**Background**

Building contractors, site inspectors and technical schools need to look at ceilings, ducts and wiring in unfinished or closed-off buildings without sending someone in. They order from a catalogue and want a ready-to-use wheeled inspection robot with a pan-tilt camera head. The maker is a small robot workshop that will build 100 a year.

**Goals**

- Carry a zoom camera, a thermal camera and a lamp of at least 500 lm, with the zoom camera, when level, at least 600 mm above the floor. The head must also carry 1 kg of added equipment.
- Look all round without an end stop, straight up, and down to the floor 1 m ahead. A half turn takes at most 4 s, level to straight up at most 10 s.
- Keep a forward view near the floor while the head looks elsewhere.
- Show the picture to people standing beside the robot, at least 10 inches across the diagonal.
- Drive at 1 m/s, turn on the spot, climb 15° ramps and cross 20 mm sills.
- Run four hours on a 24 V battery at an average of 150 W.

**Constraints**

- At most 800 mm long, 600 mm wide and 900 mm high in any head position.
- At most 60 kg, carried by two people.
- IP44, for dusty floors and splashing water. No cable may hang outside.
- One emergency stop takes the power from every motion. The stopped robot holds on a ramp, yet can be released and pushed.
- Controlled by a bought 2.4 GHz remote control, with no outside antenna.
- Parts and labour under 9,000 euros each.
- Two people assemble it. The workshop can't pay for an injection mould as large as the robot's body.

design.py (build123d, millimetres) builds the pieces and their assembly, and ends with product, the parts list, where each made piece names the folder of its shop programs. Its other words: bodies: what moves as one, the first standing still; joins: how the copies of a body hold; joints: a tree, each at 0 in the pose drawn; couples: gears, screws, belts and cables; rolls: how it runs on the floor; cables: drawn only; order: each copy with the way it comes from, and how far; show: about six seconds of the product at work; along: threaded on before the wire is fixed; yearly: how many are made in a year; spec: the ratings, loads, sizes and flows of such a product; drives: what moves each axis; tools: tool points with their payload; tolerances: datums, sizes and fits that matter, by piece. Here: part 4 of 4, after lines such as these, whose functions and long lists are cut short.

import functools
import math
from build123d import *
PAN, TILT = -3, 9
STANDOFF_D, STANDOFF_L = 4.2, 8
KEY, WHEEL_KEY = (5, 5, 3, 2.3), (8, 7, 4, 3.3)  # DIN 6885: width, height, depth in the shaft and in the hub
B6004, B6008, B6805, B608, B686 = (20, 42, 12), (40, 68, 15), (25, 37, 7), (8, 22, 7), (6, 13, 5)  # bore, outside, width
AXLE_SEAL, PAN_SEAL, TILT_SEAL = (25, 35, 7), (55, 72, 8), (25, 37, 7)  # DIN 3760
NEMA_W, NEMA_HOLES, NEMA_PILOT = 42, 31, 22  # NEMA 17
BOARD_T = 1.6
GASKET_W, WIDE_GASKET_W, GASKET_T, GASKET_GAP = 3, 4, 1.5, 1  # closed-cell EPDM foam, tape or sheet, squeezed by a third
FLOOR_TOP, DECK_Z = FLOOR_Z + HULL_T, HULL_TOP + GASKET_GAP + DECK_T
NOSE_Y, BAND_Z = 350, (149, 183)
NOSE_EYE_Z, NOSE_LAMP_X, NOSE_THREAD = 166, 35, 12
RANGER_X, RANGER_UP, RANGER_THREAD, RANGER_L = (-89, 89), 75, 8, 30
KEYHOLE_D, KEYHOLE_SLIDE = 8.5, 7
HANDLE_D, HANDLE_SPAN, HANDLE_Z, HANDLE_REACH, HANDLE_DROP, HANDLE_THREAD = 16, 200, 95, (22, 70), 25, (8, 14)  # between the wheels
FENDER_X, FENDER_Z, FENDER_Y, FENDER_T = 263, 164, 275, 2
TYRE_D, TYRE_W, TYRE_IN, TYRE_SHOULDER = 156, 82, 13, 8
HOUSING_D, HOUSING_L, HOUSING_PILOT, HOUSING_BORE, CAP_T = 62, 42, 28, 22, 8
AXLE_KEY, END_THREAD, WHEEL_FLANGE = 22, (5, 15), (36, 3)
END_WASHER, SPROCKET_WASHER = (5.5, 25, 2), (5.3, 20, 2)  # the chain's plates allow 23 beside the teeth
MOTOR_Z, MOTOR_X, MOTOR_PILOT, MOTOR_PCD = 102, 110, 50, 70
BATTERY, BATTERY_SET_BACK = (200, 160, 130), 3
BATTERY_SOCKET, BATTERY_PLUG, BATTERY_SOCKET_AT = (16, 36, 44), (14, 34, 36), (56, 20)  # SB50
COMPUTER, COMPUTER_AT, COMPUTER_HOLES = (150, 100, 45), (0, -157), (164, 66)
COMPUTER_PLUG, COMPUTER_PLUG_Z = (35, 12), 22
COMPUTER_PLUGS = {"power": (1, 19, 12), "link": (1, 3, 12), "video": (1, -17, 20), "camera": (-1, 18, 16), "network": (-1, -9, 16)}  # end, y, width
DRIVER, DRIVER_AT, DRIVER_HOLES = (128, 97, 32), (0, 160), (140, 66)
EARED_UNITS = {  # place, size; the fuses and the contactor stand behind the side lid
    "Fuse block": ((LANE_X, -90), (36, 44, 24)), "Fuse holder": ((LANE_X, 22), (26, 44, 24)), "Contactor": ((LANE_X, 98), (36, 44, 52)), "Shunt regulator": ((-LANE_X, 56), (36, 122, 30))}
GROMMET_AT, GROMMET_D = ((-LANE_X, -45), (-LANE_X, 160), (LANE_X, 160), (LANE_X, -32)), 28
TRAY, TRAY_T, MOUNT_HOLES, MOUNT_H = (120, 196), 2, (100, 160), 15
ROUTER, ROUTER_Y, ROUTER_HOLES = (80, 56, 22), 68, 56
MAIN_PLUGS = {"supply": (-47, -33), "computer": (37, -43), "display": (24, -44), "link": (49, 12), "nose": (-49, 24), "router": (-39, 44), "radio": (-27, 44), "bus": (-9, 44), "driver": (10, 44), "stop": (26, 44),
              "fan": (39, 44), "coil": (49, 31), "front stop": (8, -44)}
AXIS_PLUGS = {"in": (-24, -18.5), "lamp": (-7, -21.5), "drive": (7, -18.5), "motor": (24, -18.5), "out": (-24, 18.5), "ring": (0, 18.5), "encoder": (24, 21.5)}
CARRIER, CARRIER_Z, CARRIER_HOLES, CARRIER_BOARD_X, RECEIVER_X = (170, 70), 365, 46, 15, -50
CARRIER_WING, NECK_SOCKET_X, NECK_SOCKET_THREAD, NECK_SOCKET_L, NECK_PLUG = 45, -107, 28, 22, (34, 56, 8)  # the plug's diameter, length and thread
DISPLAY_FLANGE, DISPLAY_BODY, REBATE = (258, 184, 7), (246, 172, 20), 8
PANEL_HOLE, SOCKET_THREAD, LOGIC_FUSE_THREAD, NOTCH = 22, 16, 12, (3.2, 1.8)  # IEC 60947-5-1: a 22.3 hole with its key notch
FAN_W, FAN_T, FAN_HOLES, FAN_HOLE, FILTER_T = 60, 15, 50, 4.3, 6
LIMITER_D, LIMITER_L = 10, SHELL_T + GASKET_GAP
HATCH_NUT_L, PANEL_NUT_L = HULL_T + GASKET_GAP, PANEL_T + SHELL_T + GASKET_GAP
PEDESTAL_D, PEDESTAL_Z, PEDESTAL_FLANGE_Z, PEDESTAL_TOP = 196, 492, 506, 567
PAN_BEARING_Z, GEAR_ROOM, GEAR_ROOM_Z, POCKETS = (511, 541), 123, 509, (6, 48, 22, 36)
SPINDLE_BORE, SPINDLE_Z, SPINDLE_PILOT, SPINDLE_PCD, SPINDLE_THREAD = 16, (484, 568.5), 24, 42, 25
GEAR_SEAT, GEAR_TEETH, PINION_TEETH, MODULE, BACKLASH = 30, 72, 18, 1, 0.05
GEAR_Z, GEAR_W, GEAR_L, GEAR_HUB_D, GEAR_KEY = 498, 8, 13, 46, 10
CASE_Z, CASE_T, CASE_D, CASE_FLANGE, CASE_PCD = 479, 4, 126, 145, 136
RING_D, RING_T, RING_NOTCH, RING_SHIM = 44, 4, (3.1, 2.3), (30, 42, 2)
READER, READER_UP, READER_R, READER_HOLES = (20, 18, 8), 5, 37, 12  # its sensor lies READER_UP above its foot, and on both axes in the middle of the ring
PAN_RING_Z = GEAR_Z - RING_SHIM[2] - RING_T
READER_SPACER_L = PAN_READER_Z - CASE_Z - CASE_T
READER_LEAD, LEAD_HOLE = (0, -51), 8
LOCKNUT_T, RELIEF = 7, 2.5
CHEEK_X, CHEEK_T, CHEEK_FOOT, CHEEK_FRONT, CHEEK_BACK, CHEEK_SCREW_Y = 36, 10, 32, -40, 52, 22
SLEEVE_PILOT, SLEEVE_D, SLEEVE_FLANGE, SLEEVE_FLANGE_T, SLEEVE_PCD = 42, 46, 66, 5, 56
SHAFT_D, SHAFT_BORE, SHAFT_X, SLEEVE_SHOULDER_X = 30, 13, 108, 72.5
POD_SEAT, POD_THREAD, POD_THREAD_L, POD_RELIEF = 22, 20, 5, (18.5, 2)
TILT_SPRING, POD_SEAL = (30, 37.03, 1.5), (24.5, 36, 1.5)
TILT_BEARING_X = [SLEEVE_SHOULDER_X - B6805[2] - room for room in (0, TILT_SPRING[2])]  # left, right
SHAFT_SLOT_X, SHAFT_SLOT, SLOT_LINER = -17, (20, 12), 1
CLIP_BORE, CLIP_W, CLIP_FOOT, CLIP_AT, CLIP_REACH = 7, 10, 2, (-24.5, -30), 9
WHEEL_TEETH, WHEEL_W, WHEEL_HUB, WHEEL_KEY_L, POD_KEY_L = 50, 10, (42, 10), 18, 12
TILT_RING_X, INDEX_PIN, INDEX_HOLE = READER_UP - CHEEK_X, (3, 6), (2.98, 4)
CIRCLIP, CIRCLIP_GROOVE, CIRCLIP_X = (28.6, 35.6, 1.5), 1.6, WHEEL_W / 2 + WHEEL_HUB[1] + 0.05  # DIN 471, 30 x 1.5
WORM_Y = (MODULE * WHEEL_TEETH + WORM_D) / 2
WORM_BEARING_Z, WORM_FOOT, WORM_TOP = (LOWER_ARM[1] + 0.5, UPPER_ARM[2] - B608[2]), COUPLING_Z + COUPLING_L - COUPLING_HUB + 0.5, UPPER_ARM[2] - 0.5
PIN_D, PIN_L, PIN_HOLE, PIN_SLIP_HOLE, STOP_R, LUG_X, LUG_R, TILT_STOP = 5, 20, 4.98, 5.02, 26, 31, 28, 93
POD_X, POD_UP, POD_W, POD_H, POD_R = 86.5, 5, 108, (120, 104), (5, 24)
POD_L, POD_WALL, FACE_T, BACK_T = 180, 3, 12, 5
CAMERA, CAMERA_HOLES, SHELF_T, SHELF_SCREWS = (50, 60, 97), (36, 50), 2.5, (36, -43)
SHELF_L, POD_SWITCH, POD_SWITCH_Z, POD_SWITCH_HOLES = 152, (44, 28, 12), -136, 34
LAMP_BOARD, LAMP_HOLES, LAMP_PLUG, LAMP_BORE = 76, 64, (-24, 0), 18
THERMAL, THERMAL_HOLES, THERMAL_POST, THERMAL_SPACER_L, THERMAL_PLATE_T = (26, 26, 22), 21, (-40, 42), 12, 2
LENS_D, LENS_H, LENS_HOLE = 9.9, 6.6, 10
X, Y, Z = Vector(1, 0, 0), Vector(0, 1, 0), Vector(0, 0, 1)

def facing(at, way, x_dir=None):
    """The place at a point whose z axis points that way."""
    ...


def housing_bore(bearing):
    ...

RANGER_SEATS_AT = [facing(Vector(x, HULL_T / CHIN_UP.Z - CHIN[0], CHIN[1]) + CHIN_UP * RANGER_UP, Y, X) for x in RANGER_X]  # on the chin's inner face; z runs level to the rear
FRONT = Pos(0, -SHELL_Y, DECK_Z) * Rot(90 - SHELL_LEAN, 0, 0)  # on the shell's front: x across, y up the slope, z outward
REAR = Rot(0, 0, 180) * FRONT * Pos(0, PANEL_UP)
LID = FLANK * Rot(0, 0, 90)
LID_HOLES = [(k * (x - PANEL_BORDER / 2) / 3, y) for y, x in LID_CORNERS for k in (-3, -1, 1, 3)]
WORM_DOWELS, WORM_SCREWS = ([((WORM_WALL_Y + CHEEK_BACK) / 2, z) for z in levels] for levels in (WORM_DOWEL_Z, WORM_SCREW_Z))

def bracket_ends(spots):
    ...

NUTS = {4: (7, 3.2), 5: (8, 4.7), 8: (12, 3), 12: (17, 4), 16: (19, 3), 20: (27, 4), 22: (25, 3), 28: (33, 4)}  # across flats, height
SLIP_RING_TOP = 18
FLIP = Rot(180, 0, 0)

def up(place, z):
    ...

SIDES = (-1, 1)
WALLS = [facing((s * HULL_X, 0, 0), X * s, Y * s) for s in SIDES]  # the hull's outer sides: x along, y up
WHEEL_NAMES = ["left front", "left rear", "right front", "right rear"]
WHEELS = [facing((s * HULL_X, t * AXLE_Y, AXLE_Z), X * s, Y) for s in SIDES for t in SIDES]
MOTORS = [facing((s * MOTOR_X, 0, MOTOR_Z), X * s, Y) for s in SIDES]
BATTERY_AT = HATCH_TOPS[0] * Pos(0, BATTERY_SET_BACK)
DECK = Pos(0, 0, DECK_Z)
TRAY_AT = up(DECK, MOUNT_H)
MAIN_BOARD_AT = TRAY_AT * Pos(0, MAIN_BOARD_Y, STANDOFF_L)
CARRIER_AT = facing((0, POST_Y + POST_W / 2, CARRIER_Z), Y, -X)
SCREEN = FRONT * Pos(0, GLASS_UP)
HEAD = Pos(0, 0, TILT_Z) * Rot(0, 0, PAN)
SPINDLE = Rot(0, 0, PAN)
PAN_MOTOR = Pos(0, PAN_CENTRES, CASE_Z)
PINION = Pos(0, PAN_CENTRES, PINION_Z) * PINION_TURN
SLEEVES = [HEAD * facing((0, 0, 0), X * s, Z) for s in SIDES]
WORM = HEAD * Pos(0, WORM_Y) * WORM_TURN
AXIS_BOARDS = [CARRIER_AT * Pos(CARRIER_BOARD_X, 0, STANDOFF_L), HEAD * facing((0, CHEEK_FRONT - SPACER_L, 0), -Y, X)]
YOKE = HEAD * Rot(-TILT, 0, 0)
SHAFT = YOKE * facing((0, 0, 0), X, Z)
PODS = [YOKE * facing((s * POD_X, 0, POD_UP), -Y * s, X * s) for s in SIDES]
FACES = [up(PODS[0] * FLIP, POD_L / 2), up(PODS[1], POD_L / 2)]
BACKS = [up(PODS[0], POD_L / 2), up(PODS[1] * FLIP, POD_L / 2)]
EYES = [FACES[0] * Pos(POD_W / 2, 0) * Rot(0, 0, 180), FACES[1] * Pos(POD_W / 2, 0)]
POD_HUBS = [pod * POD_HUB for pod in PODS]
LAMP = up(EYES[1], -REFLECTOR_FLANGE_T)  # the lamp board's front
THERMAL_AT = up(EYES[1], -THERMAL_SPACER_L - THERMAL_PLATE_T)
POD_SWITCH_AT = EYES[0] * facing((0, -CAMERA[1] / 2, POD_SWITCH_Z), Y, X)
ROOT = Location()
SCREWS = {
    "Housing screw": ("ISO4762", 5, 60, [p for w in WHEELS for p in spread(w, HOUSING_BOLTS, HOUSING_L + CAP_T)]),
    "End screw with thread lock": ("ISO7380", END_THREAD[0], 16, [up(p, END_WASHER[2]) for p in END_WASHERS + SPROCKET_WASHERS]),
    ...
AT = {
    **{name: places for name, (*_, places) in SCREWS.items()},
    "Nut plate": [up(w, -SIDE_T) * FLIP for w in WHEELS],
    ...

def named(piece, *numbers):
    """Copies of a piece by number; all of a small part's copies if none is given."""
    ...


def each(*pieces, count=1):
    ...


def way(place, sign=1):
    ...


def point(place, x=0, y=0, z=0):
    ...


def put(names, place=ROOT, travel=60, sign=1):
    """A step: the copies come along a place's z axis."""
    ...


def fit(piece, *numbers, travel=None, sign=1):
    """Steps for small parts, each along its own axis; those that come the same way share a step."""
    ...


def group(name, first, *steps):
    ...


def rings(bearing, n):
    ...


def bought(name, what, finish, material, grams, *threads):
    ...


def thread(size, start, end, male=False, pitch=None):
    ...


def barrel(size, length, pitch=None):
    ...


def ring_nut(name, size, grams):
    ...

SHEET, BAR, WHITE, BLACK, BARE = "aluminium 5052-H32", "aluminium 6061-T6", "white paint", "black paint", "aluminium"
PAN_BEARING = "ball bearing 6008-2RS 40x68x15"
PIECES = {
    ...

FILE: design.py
    **bought("Pan bearing inner", PAN_BEARING, "steel", "steel", 70), **bought("Pan bearing outer", PAN_BEARING, "steel", "steel", 120),
    **{f"{name} bearing {part}": {"bought": f"BEARING {size}"} for name, size in (("Axle", 6004), ("Tilt", 6805), ("Worm", 608), ("Worm foot", 686)) for part in ("inner", "outer")},
    **{k: v for name, size, grams in (("Axle", AXLE_SEAL, 8), ("Pan", PAN_SEAL, 24), ("Tilt", TILT_SEAL, 7))
       for k, v in bought(f"{name} seal", "lip seal DIN 3760 {}x{}x{}".format(*size), "black rubber", "rubber NBR", grams).items()},
    **{k: v for name, (width, height, *_), length in (("Axle", KEY, AXLE_KEY), ("Spindle", KEY, GEAR_KEY), ("Pod", KEY, POD_KEY_L), ("Wheel", WHEEL_KEY, WHEEL_KEY_L))
       for k, v in bought(f"{name} key", f"parallel key DIN 6885 {width}x{height}x{length}", "steel", "steel", width * height * length / 125).items()},
    **bought("Wheel circlip", f"circlip DIN 471 {SHAFT_D}x{CIRCLIP[2]}", "blackened steel", "spring steel", 3.3), **bought("Ring shim", "shim ring DIN 988 {}x{}x{}".format(*RING_SHIM), "steel", "steel", 10),
    **bought("Pod nut", f"thin hexagon nut M{POD_THREAD}x1, with thread lock", "zinc steel", "steel", 10, thread(POD_THREAD, (0, 0, 0), (0, 0, NUTS[POD_THREAD][1]))),
    **bought("Pan locknut", "self-locking shaft nut KM5", "steel", "steel", 28, thread(SPINDLE_THREAD, (0, 0, 0), (0, 0, LOCKNUT_T), pitch=1.5)),
    **{k: v for name, size, grams in (("End", END_WASHER, 7), ("Sprocket", SPROCKET_WASHER, 4.5)) for k, v in bought(f"{name} washer", "mudguard washer {} x {} x {}".format(*size), "zinc steel", "steel", grams).items()},
    **bought("Grommet", "cable grommet 22 x 28", "black rubber", "rubber EPDM", 3),
    **bought("Lead grommet", "cable grommet 5 x 8", "black rubber", "rubber EPDM", 0.5), **bought("Battery pad", "self-adhesive foam pad 180 x 60 x 3", "black rubber", "foam", 4),
    **{k: v for name, width, grams in (("Screen", GASKET_W, 1), ("Crown", GASKET_W, 0.2), ("Collar", GASKET_W, 0.1), ("Shell", WIDE_GASKET_W, 2), ("Deck", WIDE_GASKET_W, 2), ("Sleeve", WIDE_GASKET_W, 0.2))
       for k, v in bought(f"{name} gasket", f"self-adhesive foam sealing tape {width} x {GASKET_T}", "black rubber", "foam", grams).items()},
    **bought("Pod seal", "self-adhesive rubber washer {} x {} x {}".format(*POD_SEAL), "black rubber", "rubber EPDM", 1),
    **bought("Slot grommet", "oval cable grommet {} x {}".format(*SHAFT_SLOT), "black rubber", "rubber EPDM", 0.6), **bought("Cable clip", f"P-clip {CLIP_BORE} mm", "black plastic", "PA6", 0.6),
    **bought("Tilt spring", f"wave spring for a {B6805[1]} mm bearing, free height 3, 100 N at {TILT_SPRING[2]}", "steel", "spring steel", 1.5),  # its waves are drawn as a ring of its fitted height
    **bought("Lens", f"LED collimator lens {LENS_D} x {LENS_H}, beam 20 deg", "clear", "PC", 0.4),
    **bought("Rubber mount", "rubber mount 15 x 15 M4", "black rubber", "rubber NR", 7, barrel(4, 6), thread(4, (0, 0, MOUNT_H), (0, 0, MOUNT_H - 6))),
    **bought("Neck spacer", f"spacer 5.3 x {LIMITER_D} x {LIMITER_L}", BARE, "aluminium", 0.6), **bought("Board spacer", "spacer 3.2 x 6 x 5", "white plastic", "PA6", 0.2), **bought("Hood spacer", "aluminium spacer 3.2 x 6 x 5", BARE, "aluminium", 0.3),
    **{k: v for name, length in (("Reader", READER_SPACER_L), ("Thermal", THERMAL_SPACER_L)) for k, v in bought(f"{name} spacer", f"aluminium spacer 3.2 x 6 x {length:g}", BARE, "aluminium", length / 18).items()},
    **ring_nut("Nose nut", NOSE_THREAD, 4), **ring_nut("Sensor nut", RANGER_THREAD, 2), **ring_nut("Switch nut", PANEL_HOLE, 4), **ring_nut("Socket nut", SOCKET_THREAD, 3),
    **ring_nut("Holder nut", LOGIC_FUSE_THREAD, 4), **ring_nut("Neck socket nut", NECK_SOCKET_THREAD, 9),
    **{name: {"bought": what} for name, what in {
        "Deck nut": "CLINCH M4", "Rail nut": "CLINCH M4", "Hatch nut": f"STANDOFF M4x{HATCH_NUT_L}", "Battery stud": "STUD M5x12", "Standoff": f"STANDOFF M3x{STANDOFF_L}",
        "Bracket nut": "CLINCH M5", "Clamp nut": "ISO7040 M5", "Tensioner nut": "ISO4032 M5", "Vent nut": "ISO10511 M4", "Thrust washer": "ISO7089 M4",
        **dict.fromkeys(("Stop pin", "Stop lug", "Worm dowel"), f"ISO2338 {PIN_D}x{PIN_L}"), "Index pin": "ISO2338 {}x{}".format(*INDEX_PIN),
        **dict.fromkeys(("Panel nut", "Lid nut"), f"STANDOFF M4x{PANEL_NUT_L}")}.items()},
    **{name: {"bought": f"{kind} {'M' * (kind != 'TAPPING')}{size}x{length}"} for name, (kind, size, length, _) in SCREWS.items()},
}
PIECES["Pedestal screw"]["finish"] = "blackened steel"
for outer in ("Fender", "Beam", "Bracket", "Hatch", "Shell", "Panel", "Lid", "Fan", "Vent", "Neck", "Cover", "Collar", "Face", "Back", "Hood"):
    PIECES[f"{outer} screw"]["finish"] = "zinc steel"
PIECES["Wheel circlip"]["flexible"] = True
PIECES["Tilt shaft"]["threads"] = [thread(POD_THREAD, (0, 0, s * SHAFT_X), (0, 0, s * (SHAFT_X - POD_THREAD_L)), True) for s in SIDES]
PIECES["Pan spindle"]["threads"] = [thread(SPINDLE_THREAD, (0, 0, SPINDLE_Z[0]), (0, 0, PAN_RING_Z + 0.5 - RELIEF), True, 1.5)]
END = "End screw with thread lock"

BODIES = {
    "base": ["Hull pan-1"],
    **{f"{name} wheel": [*(f"{piece}-{n}" for piece in ("Axle", "Wheel spacer", "Rim", "Tyre", "Sprocket")), *named("Axle key", n, n + 4), *named("Axle bearing inner", 2 * n - 1, 2 * n), f"End washer-{n}", f"Sprocket washer-{n}", *named(END, n, n + 4)]
       for n, name in enumerate(WHEEL_NAMES, 1)},
    **{f"{side} motor shaft": [f"Gearmotor shaft-{n}", f"Drive sprocket-{n}", f"Sprocket washer-{n + 4}", f"{END}-{n + 8}"] for n, side in enumerate(("left", "right"), 1)},
    "pan pinion": each("Pan pinion", "Pan motor shaft", "Pinion set screw"),
    "head": [*each("Pan spindle", "Pan gear", "Ring shim", "Pan locknut", "Spindle key", "Slip ring rotor", "Turntable", "Motor bridge", "Top bridge", "Tilt motor", "Worm bearing outer", "Stop pin", "Board spacer", "Turntable screw",
                   "Cheek screw", "Tilt encoder screw", "Sleeve screw", "Bridge screw", "Tilt motor screw", "Thrust washer", "Keeper screw", "Head board screw", "Cover screw", "Collar screw",
                   "Pan spacer", "Worm bracket", "Worm dowel", "Worm foot bearing outer", "Tilt spring", "Cable clip", "Clip screw", "Crown gasket"),
             *each("Pan bearing inner", "Cheek", "Tilt sleeve", "Tilt bearing outer", "Tilt seal", "Head cover", "Collar gasket", "Sleeve gasket", count=2), "Encoder ring-1", "Encoder head-2", "Axis board-2"],
    "worm": each("Worm", "Tilt motor shaft", "Coupling", "Worm set screw", "Worm bearing inner", "Worm foot bearing inner", "Worm end screw"),
    "pods": [*each("Tilt shaft", "Worm wheel", "Wheel key", "Wheel circlip", "Pod key", "Pod nut", "Index pin", "Stop lug", "Camera face", "Camera window", "Camera shelf", "Zoom camera", "Lamp face", "Lamp window", "Reflector", "Lamp board", "Thermal camera", "Hood spacer", "Lens", "Slot grommet",
                   "Network switch", "Thermal plate", "Thermal spacer", "Thermal plate screw",
                   "Wheel set screw", "Pod hub screw with thread lock", "Face screw", "Back screw", "Hood screw", "Shelf screw", "Camera screw", "Lamp board screw", "Thermal camera screw"),
             *each("Tilt bearing inner", "Pod tube", "Pod hub", "Pod back", "Sun hood", "Pod seal", count=2), "Encoder ring-2"],
}


def pressed(piece, hosts, share=1):
    """Joins of a piece's copies, so many in turn to each host."""
    return [[f"{piece}-{k * share + n}", host, "press"] for k, host in enumerate(hosts) for n in range(1, share + 1)]


JOINS = [
    *([f"Side plate-{n}", "Hull pan-1", "weld"] for n in (1, 2)),  # TIG, from inside
    *pressed("Hatch nut", ["Hull pan-1"], 16), *pressed("Battery stud", ["Battery hatch-1"], 4), *pressed("Deck nut", ["Deck-1"], len(AT["Deck nut"])),
    *pressed("Bracket nut", each("Motor bracket", count=2), 6), *pressed("Panel nut", each("Nut strip", count=2), 3), *pressed("Lid nut", ["Lid frame-1"], len(LID_HOLES)),
    *pressed("Rail nut", each("Shell rail", count=2), 4), *pressed("Standoff", ["Electronics tray-1", "Board carrier-1"], 4),
    *pressed("Grommet", ["Deck-1"], len(GROMMET_AT)), *pressed("Lead grommet", ["Pan gear case-1"]), *pressed("Slot grommet", ["Tilt shaft-1"]),  # they are folded in, and their lips hold them
    # Each ring is pressed by its own face, or its aluminium housing is warmed to 80 C and slid over it
    *pressed("Axle bearing inner", each("Axle", count=4), 2), *pressed("Axle bearing outer", each("Axle housing", count=4), 2), *pressed("Axle seal", each("Axle cap", count=4)),
    *pressed("Pan bearing inner", ["Pan spindle-1"], 2), *pressed("Pan bearing outer", ["Pedestal-1"], 2), *pressed("Pan seal", ["Pedestal-1"]),
    *pressed("Slip ring rotor", ["Pan spindle-1"]),  # its rubber sleeve is pushed in by hand, and only turns it
    ["Tilt spring-1", "Tilt sleeve-2", "press"],  # it is a split ring, and clings in the bore
    *pressed("Tilt bearing inner", ["Tilt shaft-1"], 2), *pressed("Tilt seal", each("Tilt sleeve", count=2)),
    *pressed("Worm bearing inner", ["Worm-1"]), *pressed("Worm foot bearing inner", ["Worm-1"]), *pressed("Worm bearing outer", ["Worm bracket-1"]), *pressed("Worm dowel", ["Worm bracket-1"], 4),
    *pressed("Stop pin", ["Cheek-2"], 2), *pressed("Stop lug", ["Tilt shaft-1"]), *pressed("Index pin", ["Tilt shaft-1"]), ["Wheel circlip-1", "Tilt shaft-1", "snap"],
    *([f"Tyre-{n}", f"Rim-{n}", "glue"] for n in range(1, 5)),  # rubber-to-metal adhesive
    ["Encoder ring-2", "Tilt shaft-1", "glue"],  # retaining compound
    ["Camera window-1", "Camera face-1", "glue"], ["Lamp window-1", "Lamp face-1", "glue"],  # silicone; the beads round the thermal lens and under the pods' end plates have no join
    ["Radio receiver-1", "Board carrier-1", "glue"], ["Battery pad-1", "Battery clamp-1", "glue"], ["Screen gasket-1", "Bezel-1", "glue"], ["Shell gasket-1", "Deck-1", "glue"], ["Crown gasket-1", "Head cover-1", "glue"],  # adhesive tape
    *([f"{piece}-{n}", f"{host}-{n}", "glue"] for piece, host in (("Collar gasket", "Head cover"), ("Sleeve gasket", "Tilt sleeve"), ("Pod seal", "Pod hub")) for n in (1, 2)),  # adhesive tape
    *([copy, "Reflector-1", "glue"] for copy in named("Lens")),  # clear silicone
    *([f"{piece} gasket-1", host, "glue"] for piece, host in (("Bezel", "Shell-1"), ("Panel", "Shell-1"), ("Lid", "Shell-1"), ("Neck", "Shell-1"), ("Deck", "Hull pan-1"))),  # adhesive tape
    *([f"Hatch gasket-{n}", "Hull pan-1", "glue"] for n in (1, 2)),  # adhesive tape
    *([copy, "Shell-1", "glue"] for copy in ("Nut strip-1", "Nut strip-2", "Lid frame-1")),  # elastic adhesive
    *([copy, "Rear panel-1", "glue"] for copy in named("Vent hood")),  # silicone along its top and sides, which keeps the rain that runs down the panel off the slots
    *([copy, "Hull pan-1", "glue"] for copy in each("Sensor seat", count=2)),  # acrylic adhesive, which also seals it
    ["Reflector-1", "Lamp board-1", "glue"],  # heat-conducting silicone
]


def hinge(name, on, moves, place, axis, **more):
    return {"name": name, "type": "hinge", "on": on, "moves": moves, "at": point(place), "axis": list(axis), **more}


WHEEL_JOINTS = ["left front wheel", "left drive", "right front wheel", "right drive"]
JOINTS = [
    *(hinge(joint, "base", f"{name} wheel", up(w, TYRE_IN + TYRE_W / 2), X) for joint, name, w in zip(WHEEL_JOINTS, WHEEL_NAMES, WHEELS)),
    *(hinge(f"{side} motor", "base", f"{side} motor shaft", m, X) for side, m in zip(("left", "right"), MOTORS)),
    hinge("pan", "base", "head", up(ROOT, PEDESTAL_TOP), Z),
    hinge("pan motor", "base", "pan pinion", PINION, Z),
    hinge("tilt", "head", "pods", HEAD, way(SLEEVES[0]), range=[-90 - TILT, 90 - TILT]),
    hinge("tilt motor", "head", "worm", WORM, Z),
]


def axle_steps(n):
    w, four = WHEELS[n - 1], range(4 * n - 3, 4 * n + 1)
    return [
        put(f"Axle housing-{n}", w),
        group(f"axle {n}", f"Axle-{n}", put(rings("Axle bearing", 2 * n - 1), w, 60, -1), put(rings("Axle bearing", 2 * n), w, 60)),
        put(f"@axle {n}", w, 90),
        group(f"cap {n}", f"Axle cap-{n}", put(f"Axle seal-{n}", w, 12)),
        put(f"@cap {n}", w), *fit("Nut plate", n, travel=40), *fit("Housing screw", *four), put(f"Wheel spacer-{n}", w, 50), *fit("Axle key", n, n + 4),
        group(f"push screw {n}", f"Push screw-{n}", *fit("Tensioner nut", n, travel=22, sign=-1)),
        put(f"Chain tensioner-{n}", w), *fit("Tensioner screw", 2 * n - 1, 2 * n), put(f"@push screw {n}", AT["Push screw"][n - 1], 20),
        put(f"Sprocket-{n}", w, 30, -1), *fit("Sprocket washer", n), *fit(END, n + 4),
        group(f"wheel {n}", f"Rim-{n}", put(f"Tyre-{n}", w, 90)),
        put(f"@wheel {n}", w, 90), *fit("End washer", n), *fit(END, n),
    ]


def motor_steps(n):
    m, four = MOTORS[n - 1], range(4 * n - 3, 4 * n + 1)
    return [
        group(f"drive {n}", f"Motor bracket-{n}", *fit("Bracket nut", *range(6 * n - 5, 6 * n + 1)), put([f"Gearmotor-{n}", f"Gearmotor shaft-{n}"], m, 45, -1), *fit("Gearmotor screw", *four),
              put(f"Drive sprocket-{n}", m, 30), *fit("Sprocket washer", n + 4), *fit(END, n + 8)),
        put(f"@drive {n}", travel=180), *fit("Bracket screw", *four, 2 * n + 7, 2 * n + 8),
        *({"put": [f"Chain-{k}"], "in_place": "wound"} for k in (2 * n - 1, 2 * n)),  # laid round the sprockets and closed by a connecting link
    ]


def pod_steps(n):
    hub, four = POD_HUBS[n - 1], range(4 * n - 3, 4 * n + 1)
    return [
        group(f"pod {n}", f"Pod tube-{n}", {"put": [f"Pod hub-{n}"], "path": [[10 * v for v in way(hub)], [130 * v for v in way(PODS[n - 1])]]}, *fit("Pod hub screw with thread lock", *four)),
        put(f"Pod seal-{n}", hub, 30), *fit("Pod key", n), put(f"@pod {n}", hub, 30), {"put": [f"Pod nut-{n}"], "path": [[10 * v for v in way(hub)], [130 * v for v in way(PODS[n - 1])]]},
        put(("@camera", "@lamp")[n - 1], FACES[n - 1], SHELF_L + 10), *fit("Face screw", *four), put(f"Pod back-{n}", BACKS[n - 1]), *fit("Back screw", *four),
        *fit("Hood spacer", *four), put(f"Sun hood-{n}", YOKE), *fit("Hood screw", *four),
    ]


# The hull is coated after its first three pieces are welded. Cables are laid and plugged as their ends become reachable, and have no steps
ORDER = [
    {"put": ["Hull pan-1"]}, put("Side plate-1", WALLS[0]), put("Side plate-2", WALLS[1]), *fit("Hatch nut", sign=-1), put(each("Sensor seat", count=2), RANGER_SEATS_AT[0]),
    *fit("Nose camera", travel=30), *fit("Nose lamp", travel=30), *fit("Range sensor", travel=35, sign=-1), *fit("Nose nut", travel=24), *fit("Sensor nut", travel=22),
    *(step for n in (1, 2, 3, 4) for step in axle_steps(n)), *fit("Carry handle"), *fit("Handle screw"), *motor_steps(1), *motor_steps(2),
    put(each("Cross beam", count=4)), *fit("Beam screw"), put(each("Fender", count=2), travel=130), *fit("Fender screw"),
    group("tray", "Electronics tray-1", *fit("Standoff", 1, 2, 3, 4, sign=-1), put("Main board-1"), *fit("Board screw", 1, 2, 3, 4), put("Router-1"), *fit("Router screw")),
    group("carrier", "Board carrier-1", *fit("Standoff", 5, 6, 7, 8, sign=-1), put("Axis board-1", CARRIER_AT), *fit("Board screw", 5, 6, 7, 8), put("Radio receiver-1", CARRIER_AT),
          *fit("Neck socket", travel=30), *fit("Neck socket nut", travel=25)),
    group("deck", "Deck-1", *fit("Deck nut"), *fit("Grommet"), put(each("Computer", "Servo driver", *EARED_UNITS)), *fit("Unit screw"), *fit("Rubber mount"), put("@tray"), *fit("Tray screw"),
          put(each("Post", count=4)), *fit("Post screw"), put("Head plate-1"), *fit("Head plate screw"), put("@carrier", CARRIER_AT, 30), *fit("Carrier screw")),
    put("Deck gasket-1"), put("@deck"), *(group(f"rail {n}", f"Shell rail-{n}", *fit("Rail nut", *range(4 * n - 3, 4 * n + 1))) for n in (1, 2)), put("@rail 1"), put("@rail 2"), *fit("Deck screw"),

    group("panel", "Rear panel-1", *fit("Stop button", 1, travel=45), *fit("Main switch", travel=45), *fit("Brake release", travel=45), *fit("Charge socket", travel=25), *fit("Switch nut", 1, 2, 3, travel=42), *fit("Socket nut", travel=20),
          *fit("Logic fuse holder", travel=45), *fit("Holder nut", travel=42), *fit("Air filter"), *fit("Fan"), *fit("Vent hood"), *fit("Fan screw"), *fit("Vent screw"), *fit("Vent nut")),
    *(group(f"strip {n}", f"Nut strip-{n}", *fit("Panel nut", *range(3 * n - 2, 3 * n + 1), sign=-1)) for n in (1, 2)), group("lid frame", "Lid frame-1", *fit("Lid nut", sign=-1)),
    group("bezel", "Bezel-1", put("Screen gasket-1", FRONT, 15, -1)),
    group("shell", "Shell-1", put("@strip 1", REAR, 15, -1), put("@strip 2", REAR, 15, -1), put("@lid frame", LID, 15, -1), put("Bezel gasket-1", FRONT, 15), put("Display-1", FRONT), put("@bezel", FRONT), *fit("Bezel screw"), *fit("Stop button", 2, travel=45), *fit("Switch nut", 4, travel=42),
          put("Panel gasket-1", REAR, 15), put("Lid gasket-1", LID, 15), put("Neck gasket-1", travel=15)),
    # The side lid stays off until display, front stop button, rear panel and head are plugged in through its opening
    put("Shell gasket-1", travel=260), put("@shell", travel=260), *fit("Shell screw"), put("@panel", REAR), *fit("Panel screw"), *fit("Neck spacer"), put("Neck-1"), *fit("Neck screw", travel=45),
    group("shaft", "Tilt shaft-1", *fit("Wheel key"), put("Worm wheel-1", SHAFT, 120), *fit("Wheel circlip", travel=100), *fit("Wheel set screw"), *fit("Index pin"), put("Encoder ring-2", SHAFT, 85, -1), *fit("Stop lug"),
          put("Slot grommet-1", SHAFT * facing((0, 0, 0), Y), 15), *(put(rings("Tilt bearing", n), SLEEVES[n - 1], 50) for n in (1, 2))),
    group("left cheek", "Cheek-1", put("Encoder head-2", SHAFT, 20), *fit("Tilt encoder screw")),
    group("right cheek", "Cheek-2", *fit("Stop pin", travel=20, sign=-1), *fit("Cable clip"), *fit("Clip screw")),
    *(group(f"sleeve {n}", f"Tilt sleeve-{n}", *[put("Tilt spring-1", SLEEVES[1], 40, -1)] * (n == 2), put(f"Tilt seal-{n}", SLEEVES[n - 1], 12), put(f"Sleeve gasket-{n}", SLEEVES[n - 1], 12)) for n in (1, 2)),
    group("worm", "Worm-1", put(rings("Worm bearing", 1), travel=15), *fit("Worm end screw"), put(rings("Worm foot bearing", 1), travel=15, sign=-1)),
    group("tilt motor", each("Tilt motor", "Tilt motor shaft"), put("Coupling-1", travel=15), *fit("Worm set screw", 1), put("Motor bridge-1", travel=25), *fit("Tilt motor screw")),
    group("worm drive", "Worm bracket-1", *fit("Worm dowel"), put("@worm"), *fit("Thrust washer"), *fit("Keeper screw"), put("@tilt motor", travel=15, sign=-1), *fit("Worm set screw", 2)),
    group("foot", "Pan spindle-1", put("Turntable-1"), *fit("Turntable screw")),
    group("frame", "@worm drive", put("@shaft", AXIS_BOARDS[1]), put("@left cheek", SHAFT, 90, -1), put("Top bridge-1"), put("@right cheek", SHAFT, 90), *fit("Bridge screw"),
          put("@sleeve 1", SLEEVES[0], 70), put("@sleeve 2", SLEEVES[1], 70), *fit("Sleeve screw"), put("@foot", sign=-1), *fit("Cheek screw"),
          *fit("Board spacer"), put("Axis board-2", AXIS_BOARDS[1]), *fit("Head board screw")),
    group("gear case", "Pan gear case-1", *fit("Lead grommet"), put(each("Pan motor", "Pan motor shaft"), sign=-1), *fit("Pan motor screw"), put("Pan pinion-1"), *fit("Pinion set screw"), *fit("Reader spacer"), put("Encoder head-1"), *fit("Pan encoder screw")),
    group("camera", "Camera face-1", put("Camera window-1", EYES[0], 20, -1), put("Camera shelf-1", EYES[0], 20, -1), *fit("Shelf screw"), put("Zoom camera-1", EYES[0], 160, -1),
          put("Network switch-1", POD_SWITCH_AT, 20), *fit("Camera screw")),
    group("lamp board", "Lamp board-1", put("Reflector-1", EYES[1], 20), *fit("Lens")), group("thermal camera", "Thermal plate-1", put("Thermal camera-1", EYES[1], 30, -1), *fit("Thermal camera screw")),
    group("lamp", "Lamp face-1", put("Lamp window-1", EYES[1], 20, -1), put("@lamp board", EYES[1], 20, -1), *fit("Lamp board screw"),
          *fit("Thermal spacer"), put("@thermal camera", EYES[1], 30, -1), *fit("Thermal plate screw")),
    group("head", "Pedestal-1", put(rings("Pan bearing", 2)), put("Pan spacer-1", sign=-1), put(rings("Pan bearing", 1), sign=-1), put("Pan seal-1"), put("@frame", travel=100), *fit("Spindle key"),
          *(put(piece, sign=-1) for piece in ("Pan gear-1", "Ring shim-1", "Encoder ring-1", "Pan locknut-1", "@gear case")), *fit("Gear case screw"), put(each("Slip ring", "Slip ring rotor"), sign=-1), *fit("Slip ring screw")),
    # The head's six leads end in one plug, which goes down through the neck ahead of it
    put("@head", travel=130), *fit("Pedestal screw"), {"put": ["Neck plug-1"], "path": [[0, -15, 0], [0, 0, -20], [80, 0, 0]]}, put("Side lid-1", LID, 20), *fit("Lid screw"),
    group("front cover", "Head cover-1", put(each("Crown gasket", "Collar gasket"), AXIS_BOARDS[1], 10, -1)), group("rear cover", "Head cover-2", put("Collar gasket-2", AXIS_BOARDS[1], 10)),
    put("@front cover", AXIS_BOARDS[1], 90), put("@rear cover", AXIS_BOARDS[1], 90, -1), *fit("Cover screw", travel=30), *fit("Collar screw"), *pod_steps(1), *pod_steps(2),
    group("clamp", "Battery clamp-1", put("Battery pad-1", travel=140, sign=-1)),
    group("battery", "Battery hatch-1", *fit("Battery stud", travel=20, sign=-1), put("Battery-1"), put("@clamp", travel=140), *fit("Clamp nut")),
    # From below, on a stand: the battery is plugged in, raised, and slid back until it hangs in its keyholes
    put(each("Hatch gasket", count=2), sign=-1), *fit("Hatch screw", 1, 2, 3, 4), {"put": ["@battery"], "path": [[0, -KEYHOLE_SLIDE, 0], [0, 0, -145]]}, put("Drive hatch-1", sign=-1), *fit("Hatch screw", *range(5, 17)),
]

# ---- Cables
RED, DARK, GREY, BLUE = "#c0281e plastic", "black rubber", "grey plastic", "#2858a8 plastic"
BEND = 3.3  # diameters
SOCKET_UP, SIDE_SOCKET_UP = BOARD_T + 1, BOARD_T + 3.5


def on(body, place, *points):
    return [(body, (place * Pos(p)).position) for p in points]


def cable(d, finish, *path):
    """A cable by its corners, each a point on the base or (body, point); it bends round them."""
    bodies, spots = zip(*(c if isinstance(c, tuple) and isinstance(c[0], str) else ("base", Vector(c)) for c in path))
    ways = [(b - a).normalized() for a, b in zip(spots, spots[1:])]
    through = [(bodies[0], spots[0], ways[0])]
    for body, spot, before, after in zip(bodies[1:], spots[1:], ways, ways[1:]):
        reach = BEND * d * math.tan(math.radians(before.get_angle(after)) / 2)
        through += [(body, spot - before * reach, before), (body, spot + after * reach, after)] if reach > 0.5 else [(body, spot, after)]
    through.append((bodies[-1], spots[-1], ways[-1]))
    return {"d": d, "finish": finish, "through": [[body, [round(v, 2) for v in spot], [round(v, 3) for v in heading]] for body, spot, heading in through]}


def lead_from(place, run, body="base"):
    """The two corners of a lead that leaves a terminal along its z axis."""
    return on(body, place, (0, 0, 0), (0, 0, run))


def lead_to(place, run, body="base"):
    return lead_from(place, run, body)[::-1]


def main_plug(name, x=0, y=0):
    return MAIN_BOARD_AT * Pos(MAIN_PLUGS[name]) * Pos(x, y, SOCKET_UP)


def axis_plug(board, name):
    x, y = AXIS_PLUGS[name]
    return AXIS_BOARDS[board] * facing((x, y, SIDE_SOCKET_UP), (0, y, 0))


def behind(piece, depth, x=0, y=0, n=0):
    return AT[piece][n] * Pos(x, y, -depth) * FLIP


def on_driver(x, y):
    return DECK * Pos(DRIVER_AT) * Pos(x, y, DRIVER[2])


def on_computer(name):
    end, y, _ = COMPUTER_PLUGS[name]
    return DECK * Pos(COMPUTER_AT) * facing((end * (COMPUTER[0] / 2 + COMPUTER_PLUG[0]), y, COMPUTER_PLUG_Z), X * end)


def down_to(place, run, z):
    """The three corners of a lead that comes down from a level and turns into a level terminal."""
    corner, end = lead_to(place, run)
    return [(corner[1].X, corner[1].Y, z), corner, end]


def on_unit(name, x, y):
    at, size = EARED_UNITS[name]
    return DECK * Pos(at) * Pos(x, y, size[2])


def up_from(place, z):
    """The two corners of a lead that rises from an upright terminal to a level."""
    return [place.position, (place.position.X, place.position.Y, z)]


def down_on(place, z):
    return up_from(place, z)[::-1]


def in_neck_plug(x, y):
    return AT["Neck plug"][0] * Pos(x, y, NECK_PLUG[1])


def in_neck_socket(x, y):
    return behind("Neck socket", NECK_SOCKET_L, x, y)


def under_slip_ring(x, y):
    return Pos(x, y, CASE_Z - 28) * FLIP


def on_pan_motor(z):
    return PAN_MOTOR * facing((12, -NEMA_W / 2, z), -Y)


def on_pod_switch(x, y):
    return POD_SWITCH_AT * Pos(x, y, POD_SWITCH[2])


def on_battery(y):
    return BATTERY_AT * Pos((BATTERY[0] + BATTERY_SOCKET[0]) / 2, BATTERY_SOCKET_AT[0] + y, BATTERY_SOCKET_AT[1] + BATTERY_SOCKET[2] + BATTERY_PLUG[2])


def on_router(x, y):
    return TRAY_AT * Pos(x, ROUTER_Y + y, TRAY_T + ROUTER[2])


def on_display(x):
    return SCREEN * Pos(x, 0, -DISPLAY_BODY[2]) * FLIP


def through_deck(grommet, x, y, *levels):
    return [(GROMMET_AT[grommet][0] + x, GROMMET_AT[grommet][1] + y, z) for z in levels]


def motor_cable(side, d, y, end, z):
    hole = 1 + (side > 0)
    start = DECK * Pos(DRIVER_AT) * facing((side * DRIVER[0] / 2, y, 27), X * side)
    return cable(d, DARK, start.position, *through_deck(hole, 0, y, start.position.Z, z), (side * (MOTOR_X - 70), end, z), (side * (MOTOR_X - 70), end, MOTOR_Z + 36))


def battery_cable(finish, pole, low, turn, slot, end):
    """From the battery's plug in a loop over the reducers, and up through the deck."""
    start, (x, y), (below, above) = on_battery(pole), turn, through_deck(3, *slot, 190, 256)
    return cable(5, finish, *up_from(start, low), (start.position.X, y, low), (x, y, low), (x, *below[1:]), below, above, *down_on(end, above[2]))


def nose_cable(place, run, lane, slot, *end):
    """From a fitting in the nose, past the battery and up through the deck."""
    (x, z), start = lane, lead_from(place, run)
    return cable(2.5, DARK, *start, (x, start[1][1].Y + 12, z), (x, -80, z), *through_deck(0, *slot, z, end[0]), *end[1:])


def tilt_loop(y, low, high, x, lane):
    """Up through the clip, over in a free arch that rises and sinks as the pods tilt, and in by the shaft's grommet."""
    clip_x = CHEEK_X - CLIP_BORE / 2 - 1
    return [*on("head", HEAD, (clip_x, y, low), (clip_x, y, CLIP_AT[1] + CLIP_W / 2), (clip_x, y, high), (x, y, high)), *on("pods", SHAFT, (lane, -y, x), (lane, 0, x))]


# Rails
#   24 V: battery, 40 A fuse, main switch; then the contactor, and by the logic fuse in the rear panel (10 A) the main board (8 A fuse). That feeds the bus (logic and lamp, 0.4 A) and the stop circuit (0.2 A) behind a 2 A fuse.
#   24 V for the drives, behind the contactor: the servo driver (2 x 15 A, 30 A peak), and by the fuse block (3 A each), which has no other feed, the bridges of each axis board (2.2 A).
#     The shunt regulator lies across the driver's DC terminals. Above 31 V it takes 20 A, and burns what contactor or battery won't take: 41 J of a stop, 115 W down a 10 degree ramp.
#   12 V, 5 A: the main board's converter; computer, display, fan and, behind a 2 A fuse, router, nose lamps, range sensors and the pods' switch and cameras (0.6 A), whose two cores leave the bus for the network cable at the slip ring.
#   12 V, 1 A: each axis board's converter, for the lamp (0.55 A).
#   5 V, 1 A and 3.3 V, 0.3 A: on the main board (radio receiver) and on each axis board (encoders). The nose camera has 5 V from its USB cable.
#   Charging, 29.2 V, 7 A: from the socket by the 10 A fuse to the battery, whatever the main switch does. The brake release (0.6 A) is fed here, by the battery or, if that is flat, by a charger or a 24 V pack in the socket.
#   The slip ring's twelve ways of 2 A: drive 24 V two, ground two, bus 24 V, 12 V, CAN two, network four. The neck's plug has 26 ways: these, pan motor four, its encoder four, read head five.
# Drives and inputs
#   Each gearmotor: the servo driver, by a motor cable (3 x 2.5 mm2) and a cable for its encoder and brake.
#   Pan motor, its encoder and the pan ring's read head: axis board 1 (two bridges of 1.5 A), a cable each by the neck's plug. Tilt motor and the tilt ring's read head: axis board 2, whose encoder socket is unused.
#   Lamp: axis board 2, by the lamp cable; axis board 1 has the same socket, unused. Zoom camera and thermal camera: the pods' switch, a cable each; that: the router, by the network cable through the slip ring.
#   Nose camera: the computer. Nose lamps, range sensors, radio receiver, fan: the main board, a cable each. CAN links main board, computer, servo driver and axis boards.
#   Stop buttons, front and rear in series on the main board: one contact of each opens the contactor, which takes the power from all four drives; the other opens the servo driver's enable line, which drops the brakes. The main board opens the coil if the radio is lost.
#   Brake release: its make contact lifts both brakes by the driver's release input, so that the robot can be pushed; its break contact lies in series with the stop buttons and keeps the contactor open meanwhile.
#   Sockets that take the same plug have the same pins; the one exception, coil and lamp, lie in body and head.
CABLES = [
    # Battery, fuse, switch, contactor, driver. The loop in the battery's leads is long enough to lower it clear of the hull and pull its plug.
    battery_cable(RED, -8, 177, (18, 16), (-5, 4), on_unit("Fuse holder", -5, -14)),
    battery_cable(DARK, 8, 169, (10, 24), (5, -4), on_unit("Fuse block", 5, 16)),
    cable(5, RED, *up_from(on_unit("Fuse holder", -5, 12), 312), (100, 100, 312), *lead_to(behind("Main switch", 38, 0, -6), 40)),
    cable(5, RED, *lead_from(behind("Main switch", 38, -6, 3), 26), *down_on(on_unit("Contactor", 10, 0), 318)),
    cable(5, RED, *up_from(on_unit("Contactor", -10, 8), 284), *down_on(on_driver(56, -22), 284)),
    cable(5, DARK, *up_from(on_unit("Fuse block", -14, 0), 293), (91, 102, 293), *down_on(on_driver(44, -30), 293)),
    *(cable(4, finish, *up_from(on_unit("Shunt regulator", 0, y), 262), *down_on(on_driver(x, -35), 262)) for finish, y, x in ((RED, 54, -56), (DARK, 44, -46))),
    # Main board, on the battery's side of the contactor
    cable(3, RED, *lead_from(behind("Main switch", 38, 6, 3), 14), *lead_to(behind("Logic fuse holder", 38, -3), 14)),
    cable(3, RED, *lead_from(behind("Logic fuse holder", 38, 3), 60), *down_on(main_plug("supply", 0, 2.5), 300)),
    cable(3, DARK, *up_from(on_unit("Fuse block", 2, -16), 309), *down_on(main_plug("supply", 0, -2.5), 295)),
    # Pan and tilt, behind the contactor: the fuse block's feed has the battery cable's section
    cable(5, RED, *up_from(on_unit("Contactor", -14, -6), 285), *down_on(on_unit("Fuse block", -14, 12), 285)),
    cable(4, RED, *up_from(on_unit("Fuse block", -4, -4), 324), (90, -45, 324), *lead_to(axis_plug(0, "drive"), 22.5)),
    cable(4, RED, *up_from(on_unit("Fuse block", -14, -12), 301), (91, 60, 301), (124, 134, 301), *lead_to(in_neck_socket(2.5, -5), 30)),
    # Charging and brake release
    cable(3, RED, *lead_from(behind("Charge socket", 16, 4), 90), (-50, 100, 282), (50, 50, 282), (58, 50, 274), *down_on(on_unit("Fuse holder", 6, 17), 274)),
    cable(3, DARK, *lead_from(behind("Charge socket", 16, 0, -4), 35), *lead_to(on_driver(-56, -12), 30)),
    cable(3, RED, *lead_from(behind("Charge socket", 16, -4), 36), *lead_to(behind("Brake release", 38, 6), 14)),
    cable(3, RED, *lead_from(behind("Brake release", 38, 0, -6), 20), *lead_to(on_driver(-36, -22), 40)),
    cable(4, DARK, *lead_from(behind("Brake release", 38, -6), 16), *lead_to(behind("Stop button", 38, 6), 16)),
    # Gearmotors
    *(motor_cable(side, *lay) for side in SIDES for lay in ((7, -4, 174, 178), (5, 4, 186, 178))),
    # Nose
    nose_cable(behind("Range sensor", RANGER_L, n=0), 16, (-126, 160), (-3, 7), 253, *lead_to(main_plug("nose", 0, 7.5), 13.4)),
    nose_cable(behind("Range sensor", RANGER_L, n=1), 24, (-122, 166), (-7, 3), 258, *lead_to(main_plug("nose", 0, 4), 18.4)),
    nose_cable(behind("Nose lamp", 22, n=0), 30, (-118, 172), (-2, 2), 263, *lead_to(main_plug("nose", 0, -4), 23.4)),
    nose_cable(behind("Nose lamp", 22, n=1), 42, (-114, 178), (-7, -1), 268, *lead_to(main_plug("nose", 0, -7.5), 28.4)),
    nose_cable(behind("Nose camera", 22), 55, (-110, 184), (-3, -7), DECK_Z + COMPUTER_PLUG_Z, *lead_to(on_computer("camera"), 18)),
    # Main board, computer, display and router
    cable(4, DARK, *up_from(main_plug("computer"), 270), (45, -132, 270), *down_to(on_computer("power"), 16, 270)),
    cable(3, GREY, *up_from(main_plug("link"), 276), (56, -148, 276), *down_to(on_computer("link"), 16, 276)),
    cable(3, DARK, *lead_from(main_plug("display"), 48), *lead_to(on_display(24), 40)),
    cable(5, DARK, *down_to(on_computer("video"), 18, 290)[::-1], *lead_to(on_display(60), 45)),
    cable(3, DARK, *lead_from(main_plug("router"), 32), *lead_to(on_router(-34, -16), 18.6)),
    cable(4, BLUE, *lead_from(on_router(6, -16), 24), (-28, -88, 277), *down_to(on_computer("network"), 16, 277)),
    cable(3, GREY, *lead_from(main_plug("driver"), 28), *lead_to(on_driver(34, -40), 21.6)),
    cable(4, DARK, *lead_from(main_plug("stop"), 78), (26, 105, 318), *lead_to(behind("Stop button", 38, -4), 28)),
    cable(4, DARK, *lead_from(main_plug("front stop"), 90), *lead_to(behind("Stop button", 38, n=1), 25)),
    cable(3, DARK, *lead_from(main_plug("fan"), 36), (20, 140, 275), *lead_to(AT["Fan"][0] * Pos(0, 0, FAN_T), 22)),
    cable(3, DARK, *up_from(main_plug("coil"), 258), (55, 95, 258), on_unit("Contactor", -18, -3).position - Z * 8),
    cable(2.5, GREY, *lead_from(main_plug("radio"), 68), *lead_to(CARRIER_AT * facing((RECEIVER_X, -20, 9), -Y), 37)),
    cable(4, GREY, *lead_from(main_plug("bus"), 52), *lead_to(axis_plug(0, "in"), 55)),
    # To the neck's socket
    cable(4, GREY, *lead_from(axis_plug(0, "out"), 27), *lead_to(in_neck_socket(-2.5, 5), 20)),
    cable(3, GREY, *lead_from(axis_plug(0, "ring"), 38), *lead_to(in_neck_socket(2.5, 5), 27)),
    cable(3, GREY, *lead_from(axis_plug(0, "encoder"), 44), *lead_to(in_neck_socket(2.5, 0), 34)),
    cable(4, DARK, *lead_from(axis_plug(0, "motor"), 17), (-39, 124, 329.5), *lead_to(in_neck_socket(-2.5, 0), 20)),
    cable(4, BLUE, *lead_from(on_router(36, 20), 58), (60, 118, 335), *lead_to(in_neck_socket(-2.5, -5), 17)),
    # From the neck's plug to the pan drive and the slip ring
    cable(4, DARK, *lead_from(in_neck_plug(-2.5, 5), 15), *lead_to(on_pan_motor(-67), 16)),
    cable(3, GREY, *lead_from(in_neck_plug(-2.5, 0), 13), *lead_to(on_pan_motor(-83), 14)),
    cable(3, GREY, *lead_from(in_neck_plug(2.5, -5), 74), (*READER_LEAD, 428), (*READER_LEAD, PAN_RING_Z + 1), (0, -READER_R - 4, PAN_RING_Z + 1)),
    cable(4, GREY, *lead_from(in_neck_plug(2.5, 5), 23), *lead_to(under_slip_ring(4, 0), 24)),
    cable(4, BLUE, *lead_from(in_neck_plug(2.5, 0), 23), *lead_to(under_slip_ring(-4, 0), 33)),
    cable(4, RED, *lead_from(in_neck_plug(-2.5, -5), 29), *lead_to(under_slip_ring(0, -6), 38)),
    # Head: from the slip ring, up the spindle
    cable(4, GREY, *lead_from(SPINDLE * Pos(-3.5, 0, CASE_Z + SLIP_RING_TOP), 113, "head"), *lead_to(axis_plug(1, "in"), 33.5, "head")),
    cable(4, DARK, *lead_from(axis_plug(1, "motor"), 30, "head"), *on("head", HEAD, (14, -20, -50), (14, WORM_Y - NEMA_W / 2, -50))),
    cable(4, RED, *lead_from(SPINDLE * Pos(0, -4.5, CASE_Z + SLIP_RING_TOP), 121, "head"), *lead_to(axis_plug(1, "drive"), 25.5, "head")),
    cable(2.5, GREY, *lead_from(axis_plug(1, "ring"), 20, "head"), *on("head", HEAD, (-32, -39, 38.5), (-32, -39, -32), (-32, -READER[0] / 2, -32))),
    # Pods: along the tilt shaft's bore. These leads end in flat wafer plugs, 8 x 4, which pass the grommet and the bore
    cable(4, BLUE, *lead_from(SPINDLE * Pos(3.5, 0, CASE_Z + SLIP_RING_TOP), 95, "head"), *tilt_loop(-32, -70, 33, -12, -2.2),
          *on("pods", SHAFT, (-2.2, 0, -113), (-2.2, -30, -113)), *lead_to(on_pod_switch(12, 6), 16, "pods")),
    cable(3, DARK, *lead_from(axis_plug(1, "lamp"), 40.5, "head"), *tilt_loop(-35.5, -62, 35, -21, 2.2),
          *on("pods", SHAFT, (2.2, 0, POD_X + POD_W / 2 + LAMP_PLUG[0])), *on("pods", LAMP, (*LAMP_PLUG, -BOARD_T - 1))),
    cable(4, BLUE, *lead_from(EYES[0] * Pos(-12, 10, -CAMERA[2]) * FLIP, 39, "pods"), *on("pods", on_pod_switch(-12, 0), (0, 0, 0))),
    cable(3, BLUE, *lead_from(THERMAL_AT * Pos(0, -3, -THERMAL[2]) * FLIP, 57.6, "pods"), *on("pods", SHAFT, (2, -3.6, -115), (3, -24, -115)), *lead_to(on_pod_switch(0, -4), 18, "pods")),
]


def bearing_seat(bearing, *at, **more):
    """JS7 about the drawn size is M7 or N7 on the bearing's size, or H7 where its outer ring slides."""
    return {"at": list(at), "d": housing_bore(bearing), "size": "JS7", **more}


# The worm's centre distance runs from the sleeve's pilot by the dowels to its bearings, and strays by under 0.1; the mesh has room for 0.14.
TOLERANCES = {
    "Axle housing": [bearing_seat(B6004, 0, 0, HOUSING_L / 2)],
    "Pedestal": [bearing_seat(B6008, 0, 0, z + B6008[2] / 2) for z in PAN_BEARING_Z],
    "Tilt sleeve": [bearing_seat(B6805, 0, 0, TILT_BEARING_X[0])],
    "Cheek": [{"at": [*at, CHEEK_T / 2], "d": size, "position": 0.03} for spots, size in (([(0, 0)], SLEEVE_PILOT), (WORM_DOWELS, PIN_SLIP_HOLE)) for at in spots],
    "Worm bracket": [*(bearing_seat(bearing, 0, WORM_Y, z + bearing[2] / 2, position=0.04) for bearing, z in zip((B686, B608), WORM_BEARING_Z)),
                     *({"at": point(end, z=-PIN_L / 4), "d": PIN_HOLE, "position": 0.03} for end in bracket_ends(WORM_DOWELS))],
}

product = {
    "name": "Wheeled inspection robot with pan-tilt camera head",
    "yearly": 100,
    "pieces": PIECES,
    "bodies": BODIES,
    "joins": JOINS,
    "joints": JOINTS,
    "couples": [
        *(couple for n, side in enumerate(("left", "right"), 1) for couple in (
            {"follows": f"{side} motor", "drive": f"{side} drive", "between": [f"Drive sprocket-{n}", f"Sprocket-{2 * n}"], "belt": f"Chain-{2 * n}"},
            {"follows": f"{side} front wheel", "drive": f"{side} motor", "between": [f"Sprocket-{2 * n - 1}", f"Drive sprocket-{n}"], "belt": f"Chain-{2 * n - 1}"})),
        {"follows": "pan motor", "drive": "pan", "ratio": -GEAR_TEETH / PINION_TEETH, "between": ["Pan pinion-1", "Pan gear-1"]},
        {"follows": "tilt motor", "drive": "tilt", "ratio": WHEEL_TEETH, "between": ["Worm-1", "Worm wheel-1"]},
    ],
    "drives": [
        # A gearmotor turns both wheels of its side and its torque is shared between them; it is stated at the rear wheel
        *({"joint": f"{side} drive", "by": [f"Gearmotor-{n}", f"Gearmotor shaft-{n}"], "rated": 14, "peak": 30, "speed": 900, "brake": True} for n, side in enumerate(("left", "right"), 1)),
        {"joint": "pan", "by": ["Pan motor-1", "Pan motor shaft-1"], "rated": 4, "peak": 8, "speed": 60},
        {"joint": "tilt", "by": ["Tilt motor-1", "Tilt motor shaft-1"], "rated": 4, "peak": 6, "speed": 12},
    ],
    "rolls": {"along": [0, -1, 0], "wheels": [[joint, f"Tyre-{n}"] for n, joint in enumerate(WHEEL_JOINTS, 1)]},
    "tools": [{"on": "Camera face-1", "at": point(EYES[0], z=FACE_T), "payload_kg": 1}],
    "tolerances": {piece: {"features": features} for piece, features in TOLERANCES.items()},
    "cables": CABLES,
    "order": ORDER,
    "show": [
        {"move": {"roll": 400}, "seconds": 1.5},
        {"move": {"pan": 70, "tilt": 55}, "seconds": 1.2},
        {"light": True, "seconds": 0.4},
        {"move": {"pan": -120, "tilt": -45}, "seconds": 1.8},
        {"move": {"pan": 0, "tilt": 0, "roll": 0}, "seconds": 1.5},
    ],
    "spec": {"size": [2 * FENDER_X, 2 * NOSE_Y, 750], "grams": 50000, "volts": 24, "watts": 150, "run_hours": 4, "ip": 44,  # the mass is the one aimed at; the parts add up to 54.5 kg
             "loads": [{"on": copy, "newtons": 270, "way": [0, 0, 1], "at": point(place, 0, -HANDLE_DROP, HANDLE_REACH[1])} for copy, place in zip(named("Carry handle"), AT["Carry handle"])]},
}
